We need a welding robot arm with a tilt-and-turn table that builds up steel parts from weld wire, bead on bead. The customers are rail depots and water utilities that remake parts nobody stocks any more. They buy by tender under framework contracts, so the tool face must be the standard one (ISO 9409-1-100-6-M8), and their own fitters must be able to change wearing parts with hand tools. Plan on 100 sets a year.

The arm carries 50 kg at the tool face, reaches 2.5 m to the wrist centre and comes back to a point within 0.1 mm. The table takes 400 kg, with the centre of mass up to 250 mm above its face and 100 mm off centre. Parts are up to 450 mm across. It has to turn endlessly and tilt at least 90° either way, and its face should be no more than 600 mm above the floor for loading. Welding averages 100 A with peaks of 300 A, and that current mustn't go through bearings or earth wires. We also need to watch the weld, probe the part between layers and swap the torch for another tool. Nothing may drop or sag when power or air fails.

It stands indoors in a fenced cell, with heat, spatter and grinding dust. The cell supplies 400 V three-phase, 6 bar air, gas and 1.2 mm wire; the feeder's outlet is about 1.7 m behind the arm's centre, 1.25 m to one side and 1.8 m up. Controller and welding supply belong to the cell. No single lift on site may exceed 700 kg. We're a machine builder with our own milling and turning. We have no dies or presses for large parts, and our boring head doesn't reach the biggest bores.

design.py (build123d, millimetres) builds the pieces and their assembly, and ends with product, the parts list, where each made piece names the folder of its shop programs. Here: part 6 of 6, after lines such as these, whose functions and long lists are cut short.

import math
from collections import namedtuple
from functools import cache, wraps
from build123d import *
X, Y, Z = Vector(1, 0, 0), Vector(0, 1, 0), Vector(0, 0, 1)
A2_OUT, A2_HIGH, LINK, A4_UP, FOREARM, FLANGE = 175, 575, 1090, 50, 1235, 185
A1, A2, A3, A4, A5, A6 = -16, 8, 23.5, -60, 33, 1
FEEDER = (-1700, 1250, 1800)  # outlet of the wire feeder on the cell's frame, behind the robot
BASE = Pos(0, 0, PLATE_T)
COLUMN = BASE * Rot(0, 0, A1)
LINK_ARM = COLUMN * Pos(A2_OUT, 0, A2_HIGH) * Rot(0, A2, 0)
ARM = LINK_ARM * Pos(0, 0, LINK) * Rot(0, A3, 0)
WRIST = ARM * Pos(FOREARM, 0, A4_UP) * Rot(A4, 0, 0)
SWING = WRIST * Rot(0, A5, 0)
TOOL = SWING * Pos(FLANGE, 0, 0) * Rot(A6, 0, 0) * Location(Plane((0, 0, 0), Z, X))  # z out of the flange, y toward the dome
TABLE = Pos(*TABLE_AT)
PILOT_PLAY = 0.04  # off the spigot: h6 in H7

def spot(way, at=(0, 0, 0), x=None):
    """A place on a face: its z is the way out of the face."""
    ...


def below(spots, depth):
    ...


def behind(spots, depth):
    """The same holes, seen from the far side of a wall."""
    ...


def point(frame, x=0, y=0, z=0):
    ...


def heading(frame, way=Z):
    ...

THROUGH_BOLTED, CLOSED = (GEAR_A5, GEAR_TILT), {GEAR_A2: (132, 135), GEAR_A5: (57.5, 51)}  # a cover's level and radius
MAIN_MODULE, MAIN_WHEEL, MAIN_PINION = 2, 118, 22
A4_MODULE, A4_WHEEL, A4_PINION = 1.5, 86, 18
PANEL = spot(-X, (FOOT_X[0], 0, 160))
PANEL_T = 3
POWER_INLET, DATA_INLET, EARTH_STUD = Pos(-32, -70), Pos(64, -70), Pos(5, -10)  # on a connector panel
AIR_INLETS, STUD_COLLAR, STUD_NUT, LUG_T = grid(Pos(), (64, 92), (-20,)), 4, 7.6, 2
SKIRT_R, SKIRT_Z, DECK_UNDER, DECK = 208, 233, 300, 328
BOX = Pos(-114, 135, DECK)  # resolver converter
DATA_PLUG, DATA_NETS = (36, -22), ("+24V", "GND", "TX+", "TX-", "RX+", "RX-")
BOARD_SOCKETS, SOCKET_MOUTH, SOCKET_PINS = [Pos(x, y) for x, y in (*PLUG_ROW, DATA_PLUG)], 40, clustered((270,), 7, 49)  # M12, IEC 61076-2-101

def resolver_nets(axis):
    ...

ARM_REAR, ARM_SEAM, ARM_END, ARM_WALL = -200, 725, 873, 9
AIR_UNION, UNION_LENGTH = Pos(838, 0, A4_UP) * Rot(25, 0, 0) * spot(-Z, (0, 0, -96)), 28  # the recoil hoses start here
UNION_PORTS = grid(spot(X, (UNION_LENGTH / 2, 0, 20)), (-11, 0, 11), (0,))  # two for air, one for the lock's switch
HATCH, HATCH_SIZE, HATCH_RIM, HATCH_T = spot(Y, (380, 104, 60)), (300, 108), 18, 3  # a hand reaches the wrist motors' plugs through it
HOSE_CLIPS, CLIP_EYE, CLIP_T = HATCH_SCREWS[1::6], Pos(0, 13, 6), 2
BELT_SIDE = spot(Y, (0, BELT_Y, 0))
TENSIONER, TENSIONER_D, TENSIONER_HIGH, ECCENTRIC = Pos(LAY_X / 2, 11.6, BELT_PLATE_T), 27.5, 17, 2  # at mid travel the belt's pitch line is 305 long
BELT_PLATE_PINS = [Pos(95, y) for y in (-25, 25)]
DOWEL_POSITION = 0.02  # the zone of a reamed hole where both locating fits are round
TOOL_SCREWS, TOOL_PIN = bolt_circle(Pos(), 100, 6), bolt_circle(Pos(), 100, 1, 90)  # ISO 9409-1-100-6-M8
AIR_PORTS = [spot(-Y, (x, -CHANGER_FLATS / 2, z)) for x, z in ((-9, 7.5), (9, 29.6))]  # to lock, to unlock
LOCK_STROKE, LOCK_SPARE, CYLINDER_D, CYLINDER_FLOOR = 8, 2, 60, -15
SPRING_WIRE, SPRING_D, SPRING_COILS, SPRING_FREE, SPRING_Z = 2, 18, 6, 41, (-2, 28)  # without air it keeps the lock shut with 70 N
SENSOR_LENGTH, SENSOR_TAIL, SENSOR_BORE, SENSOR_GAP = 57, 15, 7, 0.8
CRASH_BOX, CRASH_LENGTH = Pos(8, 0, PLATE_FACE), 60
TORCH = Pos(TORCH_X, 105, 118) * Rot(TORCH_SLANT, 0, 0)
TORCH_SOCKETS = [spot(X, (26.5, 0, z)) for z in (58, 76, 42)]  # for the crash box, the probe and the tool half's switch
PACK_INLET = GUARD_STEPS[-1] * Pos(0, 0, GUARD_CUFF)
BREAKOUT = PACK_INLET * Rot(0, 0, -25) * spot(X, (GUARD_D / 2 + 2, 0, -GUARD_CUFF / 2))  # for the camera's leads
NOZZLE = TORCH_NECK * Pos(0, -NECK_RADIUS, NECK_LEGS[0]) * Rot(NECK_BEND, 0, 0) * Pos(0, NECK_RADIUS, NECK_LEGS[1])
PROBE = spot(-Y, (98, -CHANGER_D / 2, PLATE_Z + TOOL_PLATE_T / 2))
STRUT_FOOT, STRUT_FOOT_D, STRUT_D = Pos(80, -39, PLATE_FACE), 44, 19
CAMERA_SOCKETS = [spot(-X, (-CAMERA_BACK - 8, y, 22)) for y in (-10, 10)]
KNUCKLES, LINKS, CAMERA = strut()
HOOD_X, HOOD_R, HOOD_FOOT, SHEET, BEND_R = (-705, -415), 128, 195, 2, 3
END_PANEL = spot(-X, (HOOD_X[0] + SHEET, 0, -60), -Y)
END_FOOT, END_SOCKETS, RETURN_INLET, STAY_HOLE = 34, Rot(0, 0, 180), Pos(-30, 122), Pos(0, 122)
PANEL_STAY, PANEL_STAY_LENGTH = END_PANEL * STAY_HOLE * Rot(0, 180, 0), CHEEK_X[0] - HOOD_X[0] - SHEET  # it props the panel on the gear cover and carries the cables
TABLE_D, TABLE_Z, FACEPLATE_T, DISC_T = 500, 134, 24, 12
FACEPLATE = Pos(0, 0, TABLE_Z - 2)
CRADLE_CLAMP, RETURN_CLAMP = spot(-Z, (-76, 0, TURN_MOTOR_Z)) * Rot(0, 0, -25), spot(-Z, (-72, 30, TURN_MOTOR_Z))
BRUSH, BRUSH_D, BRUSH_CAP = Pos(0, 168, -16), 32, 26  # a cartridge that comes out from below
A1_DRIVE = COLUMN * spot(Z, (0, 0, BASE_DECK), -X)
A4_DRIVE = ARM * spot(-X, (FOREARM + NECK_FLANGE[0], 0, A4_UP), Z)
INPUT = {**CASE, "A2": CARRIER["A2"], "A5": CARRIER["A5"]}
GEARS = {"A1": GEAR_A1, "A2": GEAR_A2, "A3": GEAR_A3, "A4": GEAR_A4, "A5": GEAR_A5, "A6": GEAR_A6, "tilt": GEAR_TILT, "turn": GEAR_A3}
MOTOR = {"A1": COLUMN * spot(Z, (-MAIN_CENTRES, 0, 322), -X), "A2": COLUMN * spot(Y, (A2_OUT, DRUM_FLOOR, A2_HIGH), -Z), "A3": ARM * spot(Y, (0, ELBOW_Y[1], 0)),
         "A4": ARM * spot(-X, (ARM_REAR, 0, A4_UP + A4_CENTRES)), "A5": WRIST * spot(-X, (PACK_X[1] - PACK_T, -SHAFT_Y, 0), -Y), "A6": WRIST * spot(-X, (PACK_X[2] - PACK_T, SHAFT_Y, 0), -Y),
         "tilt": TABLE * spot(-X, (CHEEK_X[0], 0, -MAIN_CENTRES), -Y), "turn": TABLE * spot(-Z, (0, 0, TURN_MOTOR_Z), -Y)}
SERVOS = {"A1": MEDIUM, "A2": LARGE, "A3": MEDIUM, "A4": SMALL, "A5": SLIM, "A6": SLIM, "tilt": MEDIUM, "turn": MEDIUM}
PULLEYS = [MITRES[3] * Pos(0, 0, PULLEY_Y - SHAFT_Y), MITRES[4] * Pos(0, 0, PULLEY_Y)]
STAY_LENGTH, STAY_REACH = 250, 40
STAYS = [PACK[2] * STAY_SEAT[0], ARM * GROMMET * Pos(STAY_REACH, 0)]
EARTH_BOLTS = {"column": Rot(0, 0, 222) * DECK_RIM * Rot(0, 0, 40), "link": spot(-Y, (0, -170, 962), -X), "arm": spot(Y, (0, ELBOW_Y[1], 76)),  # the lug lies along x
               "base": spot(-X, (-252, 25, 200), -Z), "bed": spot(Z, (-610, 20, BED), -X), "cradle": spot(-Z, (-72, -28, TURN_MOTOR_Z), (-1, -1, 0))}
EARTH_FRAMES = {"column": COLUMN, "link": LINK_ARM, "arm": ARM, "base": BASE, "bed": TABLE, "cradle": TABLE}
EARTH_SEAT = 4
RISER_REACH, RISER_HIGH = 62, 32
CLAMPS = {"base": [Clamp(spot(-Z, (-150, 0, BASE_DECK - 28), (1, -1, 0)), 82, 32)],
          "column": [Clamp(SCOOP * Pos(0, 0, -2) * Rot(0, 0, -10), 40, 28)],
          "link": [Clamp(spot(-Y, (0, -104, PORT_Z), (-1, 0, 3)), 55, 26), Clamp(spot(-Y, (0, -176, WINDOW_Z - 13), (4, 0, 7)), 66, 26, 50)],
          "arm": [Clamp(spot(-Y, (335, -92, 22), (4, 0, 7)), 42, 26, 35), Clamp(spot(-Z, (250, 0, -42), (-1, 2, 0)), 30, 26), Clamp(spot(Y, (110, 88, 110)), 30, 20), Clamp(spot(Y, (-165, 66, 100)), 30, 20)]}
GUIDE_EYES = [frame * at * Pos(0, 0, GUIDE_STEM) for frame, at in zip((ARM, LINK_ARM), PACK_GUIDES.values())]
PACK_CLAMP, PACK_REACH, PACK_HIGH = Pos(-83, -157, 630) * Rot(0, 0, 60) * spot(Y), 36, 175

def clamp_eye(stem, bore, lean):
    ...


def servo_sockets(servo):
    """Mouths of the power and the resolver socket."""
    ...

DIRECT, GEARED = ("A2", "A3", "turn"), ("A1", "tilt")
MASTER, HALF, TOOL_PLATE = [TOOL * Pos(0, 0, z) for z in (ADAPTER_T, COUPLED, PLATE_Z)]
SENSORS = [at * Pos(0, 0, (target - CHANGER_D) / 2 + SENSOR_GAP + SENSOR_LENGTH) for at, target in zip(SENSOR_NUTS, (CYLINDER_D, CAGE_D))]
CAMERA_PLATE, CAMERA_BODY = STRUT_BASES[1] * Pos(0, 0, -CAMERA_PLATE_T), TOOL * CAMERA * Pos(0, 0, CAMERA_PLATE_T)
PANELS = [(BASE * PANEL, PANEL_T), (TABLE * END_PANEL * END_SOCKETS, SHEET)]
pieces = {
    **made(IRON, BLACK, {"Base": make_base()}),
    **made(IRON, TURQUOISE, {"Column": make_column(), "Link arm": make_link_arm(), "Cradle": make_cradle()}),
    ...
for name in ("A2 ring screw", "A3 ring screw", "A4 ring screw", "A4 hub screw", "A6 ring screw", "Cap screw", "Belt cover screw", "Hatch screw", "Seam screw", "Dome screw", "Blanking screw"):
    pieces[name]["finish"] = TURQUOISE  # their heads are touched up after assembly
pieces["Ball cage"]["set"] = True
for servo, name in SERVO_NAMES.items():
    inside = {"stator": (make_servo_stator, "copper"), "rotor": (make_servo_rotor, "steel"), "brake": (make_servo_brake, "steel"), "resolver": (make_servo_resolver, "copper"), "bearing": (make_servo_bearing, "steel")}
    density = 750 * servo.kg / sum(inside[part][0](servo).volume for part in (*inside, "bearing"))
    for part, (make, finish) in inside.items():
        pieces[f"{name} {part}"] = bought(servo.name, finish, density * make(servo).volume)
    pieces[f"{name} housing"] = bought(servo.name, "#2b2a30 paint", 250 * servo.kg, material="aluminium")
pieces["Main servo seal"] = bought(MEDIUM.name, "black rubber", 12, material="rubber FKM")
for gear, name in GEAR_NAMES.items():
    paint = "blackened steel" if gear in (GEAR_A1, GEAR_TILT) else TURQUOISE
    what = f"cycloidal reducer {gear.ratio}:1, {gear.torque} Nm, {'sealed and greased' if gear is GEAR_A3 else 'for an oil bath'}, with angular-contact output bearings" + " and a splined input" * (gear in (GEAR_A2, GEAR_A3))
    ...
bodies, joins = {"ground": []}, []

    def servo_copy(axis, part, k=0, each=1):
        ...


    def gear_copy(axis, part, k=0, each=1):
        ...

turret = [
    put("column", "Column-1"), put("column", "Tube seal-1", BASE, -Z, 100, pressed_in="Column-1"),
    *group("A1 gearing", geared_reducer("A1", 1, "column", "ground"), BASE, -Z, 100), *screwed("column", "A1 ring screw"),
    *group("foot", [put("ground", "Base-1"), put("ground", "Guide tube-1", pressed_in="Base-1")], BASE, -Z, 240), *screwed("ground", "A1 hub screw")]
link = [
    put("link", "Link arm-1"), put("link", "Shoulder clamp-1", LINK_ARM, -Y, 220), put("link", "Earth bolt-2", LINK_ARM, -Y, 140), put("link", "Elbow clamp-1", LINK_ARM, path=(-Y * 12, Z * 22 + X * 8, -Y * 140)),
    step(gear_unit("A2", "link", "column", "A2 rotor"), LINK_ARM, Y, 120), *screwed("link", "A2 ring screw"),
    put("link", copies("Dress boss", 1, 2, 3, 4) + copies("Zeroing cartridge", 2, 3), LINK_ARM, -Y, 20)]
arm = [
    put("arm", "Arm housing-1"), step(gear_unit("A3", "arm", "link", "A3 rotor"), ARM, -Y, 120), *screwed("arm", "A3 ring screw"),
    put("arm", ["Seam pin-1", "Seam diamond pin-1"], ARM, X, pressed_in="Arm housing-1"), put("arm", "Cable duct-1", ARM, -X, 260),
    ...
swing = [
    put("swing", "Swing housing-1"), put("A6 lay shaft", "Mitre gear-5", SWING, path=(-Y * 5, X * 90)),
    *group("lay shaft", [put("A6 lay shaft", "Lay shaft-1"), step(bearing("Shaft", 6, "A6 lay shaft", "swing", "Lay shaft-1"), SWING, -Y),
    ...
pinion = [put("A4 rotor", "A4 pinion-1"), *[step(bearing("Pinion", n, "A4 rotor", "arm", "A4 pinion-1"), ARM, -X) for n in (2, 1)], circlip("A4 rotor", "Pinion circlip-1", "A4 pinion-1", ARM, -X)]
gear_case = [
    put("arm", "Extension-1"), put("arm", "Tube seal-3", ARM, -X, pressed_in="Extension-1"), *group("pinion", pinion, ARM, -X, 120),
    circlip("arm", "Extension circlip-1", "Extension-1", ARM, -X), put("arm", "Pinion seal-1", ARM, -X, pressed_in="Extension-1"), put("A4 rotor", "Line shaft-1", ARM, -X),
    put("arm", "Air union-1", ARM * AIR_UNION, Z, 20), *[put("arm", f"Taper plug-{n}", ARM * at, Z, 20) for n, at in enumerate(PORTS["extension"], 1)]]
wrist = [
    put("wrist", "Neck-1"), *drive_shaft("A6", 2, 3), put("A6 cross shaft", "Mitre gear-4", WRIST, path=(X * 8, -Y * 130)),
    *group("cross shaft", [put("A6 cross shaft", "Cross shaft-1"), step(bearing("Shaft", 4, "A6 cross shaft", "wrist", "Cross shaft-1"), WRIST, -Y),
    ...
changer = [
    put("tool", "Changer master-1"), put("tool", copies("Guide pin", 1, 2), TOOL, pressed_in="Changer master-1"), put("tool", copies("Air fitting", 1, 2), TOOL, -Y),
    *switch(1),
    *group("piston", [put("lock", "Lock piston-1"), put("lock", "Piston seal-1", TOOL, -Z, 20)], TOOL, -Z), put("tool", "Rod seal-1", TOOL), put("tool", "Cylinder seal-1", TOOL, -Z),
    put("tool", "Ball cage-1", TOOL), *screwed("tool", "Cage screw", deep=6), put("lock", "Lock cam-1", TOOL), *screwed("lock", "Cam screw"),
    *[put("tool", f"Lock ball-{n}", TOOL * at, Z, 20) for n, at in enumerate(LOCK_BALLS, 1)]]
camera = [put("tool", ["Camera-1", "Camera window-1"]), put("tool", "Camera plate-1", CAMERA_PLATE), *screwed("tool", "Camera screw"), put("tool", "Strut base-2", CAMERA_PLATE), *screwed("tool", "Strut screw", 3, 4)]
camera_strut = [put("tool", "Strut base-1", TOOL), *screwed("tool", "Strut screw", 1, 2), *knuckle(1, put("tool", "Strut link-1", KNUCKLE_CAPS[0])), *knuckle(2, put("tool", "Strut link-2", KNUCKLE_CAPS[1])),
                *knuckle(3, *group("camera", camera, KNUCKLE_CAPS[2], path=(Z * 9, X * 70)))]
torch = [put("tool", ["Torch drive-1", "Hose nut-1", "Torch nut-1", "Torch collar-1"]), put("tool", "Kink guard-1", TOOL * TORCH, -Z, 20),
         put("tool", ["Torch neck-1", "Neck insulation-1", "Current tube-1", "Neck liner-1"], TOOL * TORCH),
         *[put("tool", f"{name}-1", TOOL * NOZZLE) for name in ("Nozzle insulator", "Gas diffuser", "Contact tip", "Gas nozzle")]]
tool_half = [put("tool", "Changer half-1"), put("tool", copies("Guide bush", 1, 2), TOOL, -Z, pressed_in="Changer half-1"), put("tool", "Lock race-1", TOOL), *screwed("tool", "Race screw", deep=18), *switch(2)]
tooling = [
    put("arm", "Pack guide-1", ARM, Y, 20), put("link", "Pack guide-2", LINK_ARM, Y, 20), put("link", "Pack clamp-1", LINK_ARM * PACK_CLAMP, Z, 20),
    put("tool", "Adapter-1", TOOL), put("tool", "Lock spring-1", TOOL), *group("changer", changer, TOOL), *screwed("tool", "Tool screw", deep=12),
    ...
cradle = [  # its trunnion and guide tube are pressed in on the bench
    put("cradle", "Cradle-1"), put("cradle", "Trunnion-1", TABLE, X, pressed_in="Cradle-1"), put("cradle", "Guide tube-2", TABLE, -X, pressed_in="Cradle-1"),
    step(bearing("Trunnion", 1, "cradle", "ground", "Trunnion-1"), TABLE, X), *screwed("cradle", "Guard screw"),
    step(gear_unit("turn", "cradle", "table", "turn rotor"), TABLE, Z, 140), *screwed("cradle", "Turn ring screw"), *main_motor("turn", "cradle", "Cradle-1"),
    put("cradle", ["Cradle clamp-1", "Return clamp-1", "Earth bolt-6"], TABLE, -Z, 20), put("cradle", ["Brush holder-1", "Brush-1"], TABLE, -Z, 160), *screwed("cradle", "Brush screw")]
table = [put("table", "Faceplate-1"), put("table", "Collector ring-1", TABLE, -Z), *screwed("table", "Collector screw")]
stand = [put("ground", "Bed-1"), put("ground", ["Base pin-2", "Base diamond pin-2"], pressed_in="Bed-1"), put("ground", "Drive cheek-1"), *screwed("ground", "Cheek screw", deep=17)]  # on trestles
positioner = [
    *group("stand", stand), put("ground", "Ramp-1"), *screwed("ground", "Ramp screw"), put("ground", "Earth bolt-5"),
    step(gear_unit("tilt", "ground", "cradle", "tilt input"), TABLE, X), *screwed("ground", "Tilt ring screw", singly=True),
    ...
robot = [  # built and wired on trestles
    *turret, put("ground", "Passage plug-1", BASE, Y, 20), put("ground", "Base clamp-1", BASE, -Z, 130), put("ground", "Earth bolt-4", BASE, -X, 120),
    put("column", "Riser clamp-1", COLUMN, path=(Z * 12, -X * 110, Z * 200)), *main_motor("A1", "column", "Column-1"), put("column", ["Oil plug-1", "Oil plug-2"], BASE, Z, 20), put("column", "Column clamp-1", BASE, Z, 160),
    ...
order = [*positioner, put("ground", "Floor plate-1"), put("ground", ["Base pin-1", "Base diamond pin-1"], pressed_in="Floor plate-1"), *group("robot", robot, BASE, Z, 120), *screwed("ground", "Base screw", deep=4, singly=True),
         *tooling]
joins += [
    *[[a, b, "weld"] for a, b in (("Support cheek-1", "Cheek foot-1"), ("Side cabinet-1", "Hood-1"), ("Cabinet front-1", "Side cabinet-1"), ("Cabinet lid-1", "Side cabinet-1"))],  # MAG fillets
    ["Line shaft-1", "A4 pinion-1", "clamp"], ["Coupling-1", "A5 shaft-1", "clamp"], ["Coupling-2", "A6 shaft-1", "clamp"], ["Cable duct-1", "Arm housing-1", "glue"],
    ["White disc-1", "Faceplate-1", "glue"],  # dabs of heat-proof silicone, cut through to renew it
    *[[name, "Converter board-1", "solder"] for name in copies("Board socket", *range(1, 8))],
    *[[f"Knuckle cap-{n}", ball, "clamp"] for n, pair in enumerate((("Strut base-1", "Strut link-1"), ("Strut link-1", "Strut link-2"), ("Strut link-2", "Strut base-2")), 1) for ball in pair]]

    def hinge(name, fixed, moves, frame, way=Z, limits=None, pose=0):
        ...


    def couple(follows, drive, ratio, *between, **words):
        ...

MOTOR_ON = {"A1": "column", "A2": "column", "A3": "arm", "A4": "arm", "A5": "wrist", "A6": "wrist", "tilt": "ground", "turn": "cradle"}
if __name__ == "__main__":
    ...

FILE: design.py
    # The ranges are each axis's own. The set works inside a fence, and the controller keeps the arm off the floor and the positioner.
    # The hose pack follows each axis over its whole range: 3,400 mm hang between the feeder and the link arm for A1 and A2, and the loop behind the link arm pays out 1,100 mm for A3 to A6.
    joints = [
        hinge("A1", "ground", "column", A1_DRIVE, Z, (-185, 185), A1), hinge("A2", "column", "link", LINK_ARM, Y, (-85, 150), A2), hinge("A3", "link", "arm", ARM, Y, (-210, 75), A3),
        hinge("A4", "arm", "wrist", A4_DRIVE, -Z, (-180, 180), A4), hinge("A5", "wrist", "swing", SWING, Y, (-125, 125), A5), hinge("A6", "swing", "tool", TOOL, Z, (-350, 350), A6),
        hinge("tilt", "ground", "cradle", TABLE, -X, (-135, 135)), hinge("turn", "cradle", "table", TABLE * FACEPLATE, -Z),
        *[hinge(f"{axis} rotor", body, f"{axis} rotor", MOTOR[axis]) for axis, body in MOTOR_ON.items()],
        *[hinge(f"{axis} input", body, f"{axis} input", INPUT[axis]) for axis, body in (("A1", "column"), ("A4", "arm"), ("A5", "wrist"), ("A6", "swing"), ("tilt", "ground"))],
        hinge("A6 cross shaft", "wrist", "A6 cross shaft", PULLEYS[0]), hinge("A6 lay shaft", "swing", "A6 lay shaft", PULLEYS[1]), hinge("A6 tensioner", "swing", "A6 tensioner", SWING * BELT_SIDE * TENSIONER),
        {"name": "lock", "type": "slide", "on": "tool", "moves": "lock", "at": point(HALF), "axis": heading(HALF), "range": [-LOCK_STROKE, 0]}]
    stops = [{"joint": "lock", "at": -LOCK_STROKE, "between": ["Lock piston-1", "Adapter-1"]}]
    springs = [{"copy": "Lock spring-1", "from": ["tool", point(TOOL, z=SPRING_Z[0])], "to": ["lock", point(TOOL, z=SPRING_Z[1])]}]
    couples = [
        *[couple(f"{axis} {'rotor' if axis in DIRECT else 'input'}", axis, sense * GEARS[axis].ratio, gear_copy(axis, "input"), gear_copy(axis, "case" if GEARS[axis] in CLOSED else "carrier"), unit=True)
          for axis, sense in zip(GEARS, (1, 1, 1, 1, -1, 1, -1, -1))],
        couple("A1 rotor", "A1 input", -MAIN_WHEEL / MAIN_PINION, "Main pinion-1", "Centre gear-1"), couple("tilt rotor", "tilt input", -MAIN_WHEEL / MAIN_PINION, "Main pinion-2", "Centre gear-2"),
        couple("A4 rotor", "A4 input", -A4_WHEEL / A4_PINION, "A4 pinion-1", "A4 wheel-1"), couple("A5 rotor", "A5 input", -1, "Mitre gear-1", "Mitre gear-2"),
        couple("A6 lay shaft", "A6 input", 1, "Mitre gear-5", "Mitre gear-6"), {"follows": "A6 cross shaft", "drive": "A6 lay shaft", "between": ["Pulley-1", "Pulley-2"], "belt": "Belt-1"},
        {"follows": "A6 tensioner", "drive": "A6 lay shaft", "between": ["Tensioner wheel-1", "Pulley-2"], "belt": "Belt-1"},
        couple("A6 rotor", "A6 cross shaft", -1, "Mitre gear-3", "Mitre gear-4")]  # it also makes up for each turn of A5
    RATINGS = {"A1": (1650, 4000, 180), "A2": (3700, 7000, 175), "A3": (1600, 3000, 175), "A4": (300, 450, 250), "A5": (235, 450, 250), "A6": (150, 250, 360),
               "tilt": (1900, 3800, 90), "turn": (800, 2000, 125)}  # rated and peak N m, degrees a second; rated is within the reducer's torque, and the motor's at rest after 15 to 22% of losses
    # Rated torque is what an axis holds, or averages over a cycle; top speed is reached only in short moves, and the controller keeps each motor's mean power within its rating.
    drives = [{"joint": axis, "by": [servo_copy(axis, "stator"), servo_copy(axis, "rotor")], "rated": rated, "peak": peak, "speed": speed, "brake": True, **({"with": "A5"} if axis == "A6" else {})}
              for axis, (rated, peak, speed) in RATINGS.items()]
    drives.append({"joint": "lock", "by": ["Changer master-1", "Lock piston-1"], "rated": 1400, "peak": 1400, "speed": 30})  # N at 6 bar

    # ------------------------------------------------------------ wiring
    # The controller's cabinet is left out. Its supplies arrive at the panel sockets:
    #   400 V three-phase from eight inverters (Motor socket-1 and -2), with the sizes and currents below; at top speed no motor's back-EMF is over 380 V
    #   24 V brake outputs, 1 A each, on cores 5 and 6 of each motor's cable, and its thermistor on 7 and 8; the stop button opens the cabinet's contactors, and the spring brakes close
    #   24 V 0.3 A and an RS-422 link (Data socket-1) for the converter board, which excites and reads the arm's six resolvers; every screen ends on its plug's shell
    #   the lock's switch (Data socket-1), and 6 bar for the lock from a two-coil valve that keeps its side without power (Air inlet-1 and -2)
    #   the positioner's two resolvers (Data socket-2); protective earth on both Earth studs, and on to each motor and Earth bolt
    #   welding current (130 A on average), gas and wire through the hose pack, from the cell's feeder behind the robot
    #   its return through the work's clamps, faceplate, collector ring, brush and Welding socket-1; the probe's and the crash box's switches through the torch drive's cable
    MOTOR_CABLES = {**dict.fromkeys(("A1", "A3", "tilt"), (2.5, 11, 10)), "A2": (6, 7, 21), "A4": (0.5, 6.5, 2.8), "A5": (0.5, 6.5, 2.5), "A6": (0.5, 6.5, 2.5),
                    "turn": (1, 8, 5)}  # mm2, d, amps; the table's 800 N m take 5 A, and its inverter is set to that
    MOTOR_CORES = {"U": "black", "V": "brown", "PE": "green-yellow", "W": "grey", "BRAKE+": "red 0.25 mm2", "BRAKE-": "blue 0.25 mm2", "PTC1": "white 0.14 mm2", "PTC2": "violet 0.14 mm2"}
    PAIRS = ("white", "brown", "green", "yellow", "grey", "pink")
    SAG, STORE = ((450, 130, 720), (305, 85, 605), (150, 10, 520), (0, -75, 490)), ((-230, -105, 450), (-190, -120, 200), (-250, -80, 50), (-380, -10, 120), (-400, -10, 380), (-340, -55, 570))
    FALL = ((40, -190, 1210), (-140, -40, 730), (-450, 220, 510), (-840, 530, 530), (-1210, 840, 770), (-1520, 1100, 1200))
    ARM_AXES, TABLE_AXES = list(SERVOS)[:6], list(SERVOS)[6:]

    def led(frame, *points):
        return [point(frame, *p) for p in points]

    def end(copy, by, at, way=Z, **words):
        return {"on": copy, "by": by, "at": point(at), "out": heading(at, way), **words}

    def hold(copy, at, way=Z, how="by"):
        return {how: copy, "at": point(at), "along": heading(at, way)}

    def in_clamp(copy, frame, where, k):
        at, *sizes = CLAMPS[where][k]
        return hold(copy, frame * at * clamp_eye(*sizes), X)

    def guided(eye):
        return led(eye, *[(x, 0, 0) for x in (60, 20, -20, -60)])

    def covered(cover, *via):
        return {"via": list(via), "cover": cover}

    def fork(frame, at, way):
        return {"at": point(frame, *at), "along": heading(frame, way)}

    def open_end(frame, at, way, **words):
        return {"by": "open", "at": point(frame, *at), "out": heading(frame, way), **words}

    def motor_ends(axes, kinds=("power", "resolver"), **words):
        return {f"{a} {kind}": end(servo_copy(a, "housing"), f"M{SERVOS[a].plug if kind == 'power' else 12} 8", MOTOR[a] * servo_sockets(SERVOS[a])[kind != "power"], keyed="numbered sleeve", **words)
                for a in axes for kind in kinds}

    def panel_ends(n):
        at, t = PANELS[n - 1]
        return {"motors": end(f"Motor socket-{n}", "lead", at * POWER_INLET * Pos(0, 0, t - 14), -Z, row=heading(at, X), pitch=1.6),
                "data": end(f"Data socket-{n}", "lead", at * DATA_INLET * Pos(0, 0, t - 16), -Z, row=heading(at, X), pitch=1),
                "stud": end(f"Earth stud-{n}", "ring M8", at * EARTH_STUD * Pos(0, 0, -STUD_NUT), (Y, X)[n - 1], row=heading(at, -Z))}

    def earth_ends(*names):
        return {f"{name} earth": end(f"Earth bolt-{n}", "ring M6", EARTH_FRAMES[name] * at * Pos(0, 0, EARTH_SEAT), X, row=heading(EARTH_FRAMES[name] * at))
                for n, (name, at) in enumerate(EARTH_BOLTS.items(), 1) if name in names}

    def earth_wires(*links):
        return [["PE", a if "." in a else f"{a}.1", f"{b}.1", f"{size} mm2 green-yellow flex"] for a, b, size in links]

    def motor_cables(axes):
        """One cable a motor; A2's would be too stiff for A1's twist, so its heavy cores are screened one by one."""
        for k, a in enumerate(axes):
            size, d, amps = MOTOR_CABLES[a]
            cores = [[f"{a} {net}", str(8 * k + pin), str(pin), colour.split()[0] if a == "A2" else colour, amps if net in "UVW" else 1 * ("BRAKE" in net)] for pin, (net, colour) in enumerate(MOTOR_CORES.items(), 1)]
            for some, size, d in [*[([core], size, d) for core in cores[:4]], (cores[4:], 0.5, 6)] if a == "A2" else [(cores, size, d)]:
                yield {"kind": f"{len(some)}x{size} screened torsion robot cable 600 V", "d": d, "from": "motors", "to": f"{a} power", "cores": some}

    def signal_cable(start, to, nets, first=0):
        return {"kind": "6x0.14 blue screened twisted-pair robot cable", "d": 5, "from": start, "to": to,
                "cores": [[net, str(first + pin), str(pin), colour, 0.3 if net in ("+24V", "GND") else 0.05] for pin, (net, colour) in enumerate(zip(nets, PAIRS), 1)]}

    def board_end(n):
        return {f"J{n}": end(f"Board socket-{n}", "M12 8", COLUMN * BOX * BOARD_SOCKETS[n - 1] * Pos(0, 0, SOCKET_MOUTH), keyed="numbered sleeve")}

    def resolver_lead(n, length, *points):
        return {"name": f"A{n} resolver lead", "ends": {**board_end(n), **motor_ends([f"A{n}"], ["resolver"])}, "runs": [[f"J{n}", length, *led(COLUMN, *points), f"A{n} resolver"]],
                "cables": [signal_cable(f"J{n}", f"A{n} resolver", resolver_nets(f"A{n}"))]}

    harnesses = [
        {"name": "Arm harness", "after": "@A3 motor",
         "ends": {**panel_ends(1), **motor_ends(ARM_AXES[:2], ["power"]), **motor_ends(ARM_AXES[2:4]), **motor_ends(ARM_AXES[4:], after="@A4 motor"),  # these through the hatch
                  **{k: v for n in range(3, 8) for k, v in board_end(n).items()}, **earth_ends("base", "column", "link", "arm"),
                  **{f"union {k}": end("Air union-1", by, ARM * AIR_UNION * at, after="@A4 motor") for k, (by, at) in enumerate(zip(("fitting", "fitting", "M5 3"), behind(UNION_PORTS, UNION_LENGTH)))},
                  **{f"air {k}": end(f"Air inlet-{k + 1}", "fitting", BASE * PANEL * at) for k, at in enumerate(behind(AIR_INLETS, 16 - PANEL_T))}},
         "holds": {"base": in_clamp("Base clamp-1", BASE, "base", 0), "riser": hold("Riser clamp-1", COLUMN * Pos(0, 0, DECK - 2 + RISER_HIGH)), "column": in_clamp("Column clamp-1", COLUMN, "column", 0),
                   "shoulder": in_clamp("Shoulder clamp-1", LINK_ARM, "link", 0), "elbow": in_clamp("Elbow clamp-1", LINK_ARM, "link", 1),
                   "side": in_clamp("Side clamp-1", ARM, "arm", 0), "under": in_clamp("Arm clamp-1", ARM, "arm", 1), "far": in_clamp("Rear clamp-1", ARM, "arm", 2), "rear": in_clamp("Rear clamp-2", ARM, "arm", 3),
                   **{f"clip {n}": {**hold(f"Hose clip-{n}", ARM * HATCH * at * CLIP_EYE, X), "after": f"Hose clip-{n}"} for n, at in enumerate(HOSE_CLIPS, 1)},
                   **{f"stay {n}": {**hold(f"Stay clamp-{n}", at * Pos(-STAY_REACH, 0, STAY_LENGTH + RISER_HIGH)), "after": "@A4 motor"} for n, at in enumerate(STAYS, 1)},
                   "panel": fork(BASE, (-285, 10, 105), (0, 0.5, -1)), "converter": fork(COLUMN, (-68, 75, 500), (-0.2, 1, 0))},
         "runs": [["motors", 168, *led(BASE, (-290, -28, 195)), "panel"], ["stud", 85, "panel"], ["base earth", 100, "panel"], covered("ties", "panel", 205, *led(BASE, (-245, 45, 45)), "base"),
                  ["data", 350, *led(BASE, (-275, 60, 170), (-265, 70, 70)), "base"], *[[f"air {k}", 315, *led(BASE, (-300, 80, 140), (-280, 78, 60)), "base"] for k in (0, 1)],
                  ["base", 1130, *led(BASE, (-70, -110, 20), (40, -145, 20), (140, -70, 20), (140, 60, 20), (40, 135, 20), (-50, 95, 20), (-35, 20, 55), (0, 0, 150)), "riser"],  # one coil round A1
                  covered("ties", "riser", 228, *led(COLUMN, (-12, -25, 408), (-32, -90, 414)), "column"),
                  covered("sleeve", "riser", 425, *led(COLUMN, (-28, 30, 410), (-52, 120, 462), (-60, 200, 475), (-20, 250, 472)), "A2 power"), ["riser", 210, *led(COLUMN, (-35, 25, 415), (-64, 80, 455)), "J7"],
                  ["column", 340, *led(COLUMN, (-100, -235, 425), (-195, -195, 460)), "A1 power"], covered("ties", "column", 285, *led(COLUMN, (-48, -100, 410), (-60, -40, 445), (-60, 15, 490)), "converter"),
                  *[["converter", length, f"J{n}"] for n, length in enumerate((152, 142, 135, 132), 3)],
                  covered("ties", "column", 670, *led(COLUMN, (-90, -250, 400), (-70, -315, 386), (10, -325, 370), (100, -275, 365), (165, -215, 400), (200, -170, 480)), "shoulder"),
                  covered("braid", "shoulder", 905, *led(LINK_ARM, (-25, -200, 450), (-35, -192, 830)), "elbow"),
                  covered("ties", "elbow", 660, *led(LINK_ARM, (50, -320, 955), (135, -380, 980), (240, -390, 995), (330, -325, 1010), (350, -220, 1000)), "side"),
                  covered("ties", "side", 183, *led(ARM, (295, -80, -48)), "under"),
                  ["under", 370, *led(ARM, (200, 110, -125), (125, 200, -160)), "A3 power"], ["under", 390, *led(ARM, (205, 130, -110), (120, 245, -125)), "A3 resolver"],
                  covered("ties", "under", 345, *led(ARM, (218, 100, -35), (200, 125, 70)), "far", 285, "rear"),
                  ["rear", 255, *led(ARM, (-230, 100, 60), (-280, 85, -5)), "A4 power"], ["rear", 275, *led(ARM, (-250, 110, 70), (-335, 95, 15)), "A4 resolver"],
                  covered("braid", "rear", 565, *led(ARM, (-330, 125, 100), (-490, 130, 80), (-560, 65, 62)), "stay 2"), ["stay 2", 690, *led(ARM, (ARM_REAR, 0, A4_UP), (0, 0, A4_UP)), "stay 1"],
                  *[["stay 1", length, *led(WRIST, (-950, -34, z), (-790, -38, z)), f"A5 {kind}"] for kind, length, z in (("power", 295, 11), ("resolver", 310, -11))],
                  ["stay 1", 54, "A6 power"], ["stay 1", 65, "A6 resolver"],
                  ["column", 190, *led(COLUMN, (-85, -228, 392), (-112, -215, 365)), "column earth"], ["elbow", 200, *led(LINK_ARM, (-25, -200, 890), (-58, -192, 920), (-55, -182, 958)), "link earth"], ["far", 115, "arm earth"],
                  *[[f"union {k}", 345, *led(ARM, (700, 82, -28)), "clip 2"] for k in range(3)], ["clip 2", 242, "clip 1", 235, *led(ARM, (195, 108, 55)), "far"]],
         "wires": earth_wires(("motors.49", "stud", 6), ("stud", "base earth", 6), ("base earth", "column earth", 6), ("column earth", "link earth", 2.5), ("link earth", "arm earth", 2.5)),
         "cables": [*motor_cables(ARM_AXES), *[signal_cable(f"J{n}", f"A{n} resolver", resolver_nets(f"A{n}")) for n in range(3, 7)], signal_cable("J7", "data", DATA_NETS),
                    *[{"kind": f"{colour} PU hose 4x2.5", "d": 4, "from": f"air {k}", "to": f"union {k}"} for k, colour in enumerate(("red", "black"))],
                    {"kind": "3x0.14 robot cable", "d": 3.5, "from": "data", "to": "union 2",
                     "cores": [[net, str(6 + pin), str(pin), colour, 0.05] for pin, (net, colour) in enumerate((("LOCK+", "brown"), ("LOCKED", "black"), ("LOCK-", "blue")), 1)]}]},
        resolver_lead(1, 400, (-180, 140, 450), (-255, 50, 460), (-262, -50, 470), (-245, -100, 500)),
        resolver_lead(2, 360, (-130, 190, 455), (-50, 285, 472)),
        {"name": "Positioner harness", "after": "@end panel",
         "ends": {**panel_ends(2), **motor_ends(["tilt"]), **motor_ends(["turn"], fitted_in_place=True), **earth_ends("bed", "cradle")},
         "holds": {"cradle": hold("Cradle clamp-1", TABLE * CRADLE_CLAMP * Pos(-RISER_REACH, 0, RISER_HIGH)), "stay": hold("Panel stay-1", TABLE * PANEL_STAY * Pos(-9.5, -9.5, 93), how="tie")},
         "runs": [["motors", 180, *led(TABLE, (-600, -70, 10)), "tilt power"], ["data", 215, *led(TABLE, (-640, 20, -15), (-615, -50, -25)), "tilt resolver"], ["motors", 102, "stay"], ["data", 130, "stay"],
                  ["stud", 185, *led(TABLE, (-680, 45, -35), (-660, 10, 30)), "stay"], ["stud", 345, *led(TABLE, (-685, 50, -90), (-680, 30, -280)), "bed earth"],
                  ["stay", 575, *led(TABLE, (-420, -10, 0), (-205, -10, 0)), "cradle"], ["cradle", 140, *led(TABLE, (-118, -45, -140), (-100, -62, -105)), "cradle earth"],
                  ["cradle", 175, *led(TABLE, (-150, -55, -185)), "turn power"], ["cradle", 215, *led(TABLE, (-130, -45, -220)), "turn resolver"]],
         "wires": earth_wires(("motors.17", "stud", 2.5), ("stud", "bed earth", 10), ("stud", "cradle earth", 10)),
         "cables": [*motor_cables(TABLE_AXES), *[signal_cable("data", f"{a} resolver", [f"{a} {net}" for net in ("R1", "R2", "S1", "S3", "S2", "S4")], 6 * k) for k, a in enumerate(TABLE_AXES)]]},
        {"name": "Welding return", "after": "@end panel",  # 70 mm2 as seven loose leads, which bear the twist of the tilt axis; one lug takes them all
         "ends": {"socket": end("Welding socket-1", "screw", TABLE * END_PANEL * RETURN_INLET * Pos(0, 0, SHEET - 16), -Z, amps=400, mm2=70),
                  "brush": end("Brush holder-1", "ring M10", TABLE * BRUSH * Pos(0, 0, -BRUSH_CAP), -X, row=heading(TABLE, -Z), amps=400, mm2=70)},
         "holds": {"stay": hold("Panel stay-1", TABLE * PANEL_STAY * Pos(16.5, 0, 70), how="tie"), "cradle": hold("Return clamp-1", TABLE * RETURN_CLAMP * Pos(-RISER_REACH, 0, RISER_HIGH))},
         "runs": [["socket", 59, "stay", 600, *led(TABLE, (-420, 12, 0), (-205, 12, 0)), "cradle"], covered("sleeve", "cradle", 315, *led(TABLE, (-130, 75, -165), (-115, 140, -110)), "brush")],
         "wires": [["WORK", "socket.1", "brush.1", "10 mm2 black flex", 19]] * 7},
        *[{"name": f"Positioner {name} lead", "after": "@end panel", "ends": {"plug": plug, "cabinet": open_end(TABLE, (-1040, y, z), (1, 0.8, 0.9))}, "runs": [["plug", length, *led(TABLE, bow), "cabinet"]], **content}
          for name, plug, length, y, z, bow, content in (
            ("earth", end("Earth stud-2", "ring M8", PANELS[1][0] * EARTH_STUD * Pos(0, 0, SHEET + 4), Y, row=heading(TABLE, -X)), 605, -270, -320, (-760, -120, -265),
             {"wires": [["PE", "plug.1", "cabinet.1", "16 mm2 green-yellow"]]}),
            ("motor", end("Motor socket-2", "heavy-duty", PANELS[1][0] * POWER_INLET * Pos(0, 0, SHEET + 26), row=heading(TABLE, Y), amps=16), 455, -220, -290, (-880, -90, -110),
             {"cables": [{"kind": "ready-made motor cable", "d": 14, "from": "plug", "to": "cabinet", "amps": 10}]}),
            ("data", end("Data socket-2", "M23 12", PANELS[1][0] * DATA_INLET * Pos(0, 0, SHEET + 24)), 480, -180, -290, (-880, -30, -110),
             {"cables": [{"kind": "ready-made data cable", "d": 9, "from": "plug", "to": "cabinet", "amps": 0.1}]}))],
        {"name": "Hose pack", "after": "@torch",  # 50 mm2 as five fine-stranded leads, which bear the wrist's twist
         "ends": {"torch": end("Kink guard-1", "mould", TOOL * TORCH * PACK_INLET), "feeder": open_end(BASE, FEEDER, (3, -2, -3))},
         "holds": {"link": hold("Pack clamp-1", LINK_ARM * PACK_CLAMP * Pos(-PACK_REACH, 0, PACK_HIGH))},
         "runs": [covered("sleeve", "torch", 3300, *led(TOOL, (80, 105, -42), (110, 60, -108), (120, -10, -180)), *led(ARM, (1080, 140, 40), (850, 150, 60), (730, 150, 75)), *guided(GUIDE_EYES[0]),
                          *led(LINK_ARM, *SAG), *guided(GUIDE_EYES[1]), *led(LINK_ARM, *STORE), "link"),
                  covered("sleeve", "link", 3400, *led(BASE, *FALL), "feeder")],
         "wires": [["WELD", "torch.1", "feeder.1", "10 mm2 black flex", 26]] * 5,
         "cables": [{"kind": kind, "d": d, "from": "torch", "to": "feeder", **({"amps": amps} if amps else {})} for kind, d, amps in (
             ("black PU hose 6x4", 6, 0), ("grey PTFE-lined wire conduit hose 7x2", 7, 0),
             *[(f"ready-made blue torsion robot cable for the {load}", d, amps) for load, d, amps in (("wire motor", 4.5, 2), ("switches", 4.5, 0.2), ("camera", 4, 0.2), ("camera", 4, 0.2))])]},
        {"name": "Camera leads",  # they break out of the hose pack at the kink guard
         "ends": {"pack": end("Kink guard-1", "mould", TOOL * TORCH * BREAKOUT), **{f"camera {k}": end("Camera-1", "M8 4", CAMERA_BODY * at, keyed="A and D coding") for k, at in enumerate(CAMERA_SOCKETS)}},
         "holds": {"tie 2": hold("Torch drive-1", TOOL * TORCH * Pos(-25, 0, -28), how="tie"),
                   **{f"tie {k}": hold(f"Strut link-{k + 1}", TOOL * at * Rot(0, 0, turn) * Pos(STRUT_D / 2 + 4, 0, 85), how="tie") for k, (at, turn) in enumerate(zip(LINKS, (45, 150)))}},
         "runs": [*[[f"camera {k}", 215, *led(CAMERA_BODY, (-120, y, -8), (-90, y - 15, -36), (-35, -45, -35)), "tie 1"] for k, y in enumerate((-10, 10))],
                  ["tie 1", 180, "tie 0", 340, *led(TOOL, (15, -50, 205), (-15, -25, 235), (-45, 50, 180)), "tie 2", 195, *led(TOOL * TORCH, (-12, 12, -72), (25, 18, -88), (62, 5, -72), (58, -15, -48)), "pack"]],
         "cables": [{"kind": "ready-made blue torsion robot cable", "d": 4, "from": f"camera {k}", "to": "pack", "amps": 0.2} for k in (0, 1)]},
        *[{"name": f"{copy[:-2]} lead", "ends": {"switch": end(copy, "mould", at), "torch": end("Torch drive-1", f"M8 {pins}", TOOL * TORCH * socket)},
           "runs": [["switch", length, *led(TOOL, *points), "torch"]], "cables": [{"kind": "ready-made black sensor cable", "d": 3, "from": "switch", "to": "torch", "amps": 0.1}]}
          for socket, (copy, at, pins, length, *points) in zip(TORCH_SOCKETS, (
              ("Crash box-1", TOOL * CRASH_BOX * Rot(0, 0, 30) * spot(X, (45, 0, 20)), 3, 110, (88, 50, 135)),
              ("Probe-1", TOOL * PROBE * spot(Y, (0, 6.5, 14)), 4, 205, (101, -60, 122), (99, 0, 150), (92, 40, 185)),
              ("Changer sensor-2", SENSORS[1] * Pos(0, 0, SENSOR_TAIL), 5, 120, (92, 88, 95), (98, 86, 135))))]]

    def recoil_line(finish, phase, source, port, *bow):  # bought ready coiled and bonded, so it is drawn and not laid as a harness
        """An air line or the switch's lead: twelve coils from the union under the forearm to the changer's master."""
        start, stop = Vector(point(ARM, 885, 56, -52)), Vector(point(TOOL, -84, -36, -44))
        axis = spot((stop - start).normalized(), start, (stop - start).cross(Z))
        coils = [["arm" if k < 36 else "tool", point(axis * Rot(0, 0, phase + 60 * k), 16, 0, (stop - start).length * k / 72), heading(axis * Rot(0, 0, phase + 60 * k), (0, 1, 0.35))] for k in range(73)]
        return {"d": 4, "finish": finish, "through": [["arm", point(ARM * AIR_UNION * source), heading(ARM, X)], *coils,
                                                      ["tool", point(TOOL, *bow[0]), heading(TOOL, bow[1])], ["tool", point(port), heading(port, -Z)]]}

    cables = [*[recoil_line(finish, 40 * k, UNION_PORTS[k], MASTER * AIR_PORTS[k] * Pos(0, 0, 14), (-45, -108, 0), (1, -0.5, 0.5)) for k, finish in enumerate(("#c0182e plastic", "black plastic"))],
              recoil_line("black plastic", 80, UNION_PORTS[2], SENSORS[0] * Pos(0, 0, SENSOR_TAIL), (-112, -66, 5), (0, 0, 1))]

    product = {
        "name": "Wire-arc welding robot with tilt-turn positioner",
        "yearly": 100,
        "pieces": pieces, "bodies": bodies, "joins": joins, "joints": joints, "stops": stops, "springs": springs, "couples": couples, "drives": drives, "order": order, "harnesses": harnesses, "cables": cables,
        "tools": [{"on": "Output flange-1", "at": point(TOOL), "payload_kg": 50}, {"on": "Faceplate-1", "at": point(TABLE * FACEPLATE, z=FACEPLATE_T + 2), "payload_kg": 400}],
        "tolerances": {name: {"datums": datums, "features": [{"at": point(at), "position": DOWEL_POSITION} for at in holes]} for name, datums, holes in (
            ("Output flange", [point(Pos(), 40), point(Pos(), 31.5, 0, -3)], below(TOOL_PIN, 4)),
            ("Adapter", [point(Pos(), 40), point(Pos(), (63 - PILOT_PLAY) / 2, 0, -2)], below(TOOL_PIN, -4)),
            ("Swing housing", [point(BELT_SIDE * BELT_PLATE_PINS[0], 5)], below([BELT_SIDE * at for at in BELT_PLATE_PINS], 4)),
            ("Belt plate", [point(BELT_PLATE_PINS[0], 5)], below(BELT_PLATE_PINS, -4)))},
        "stands": False, "mounted": ["Floor plate-1", "Bed-1"],
        "carries": [{"on": ["White disc-1"], "newtons": 4000}],
        "show": [{"move": {"A2": 2.5, "A3": 2.3, "A5": -2}, "seconds": 1},
                 {"move": {"turn": 360, "A3": 2.2}, "seconds": 2, "steady": True},
                 {"move": {"A1": -25, "A2": -8, "A3": -14, "A4": 60, "A5": 25, "A6": -70, "tilt": -70}, "seconds": 1.4},
                 {"move": {"A1": -1.5, "A2": 2.5, "A3": 2.3, "A4": 0, "A5": -2, "A6": 0, "tilt": -45, "turn": 540}, "seconds": 1.6},
                 {"move": {"A1": 0, "A2": 0, "A3": 0, "A4": 0, "A5": 0, "A6": 0, "tilt": 0, "turn": 720}, "seconds": 1}],
        "spec": {"grams": 1_090_000,  # the arm's 560 kg, and as estimates 400 kg of positioner, 120 kg of floor plate and 10 kg of tooling
                 "volts": 400, "mates": [["Output flange-1", "PCD 100"]],
                 "flows": [{"of": "argon", "bar": 0.2, "in": point(TOOL * TORCH * PACK_INLET, z=-4), "out": point(TOOL * NOZZLE, 6, 0, 58)}]},
    }
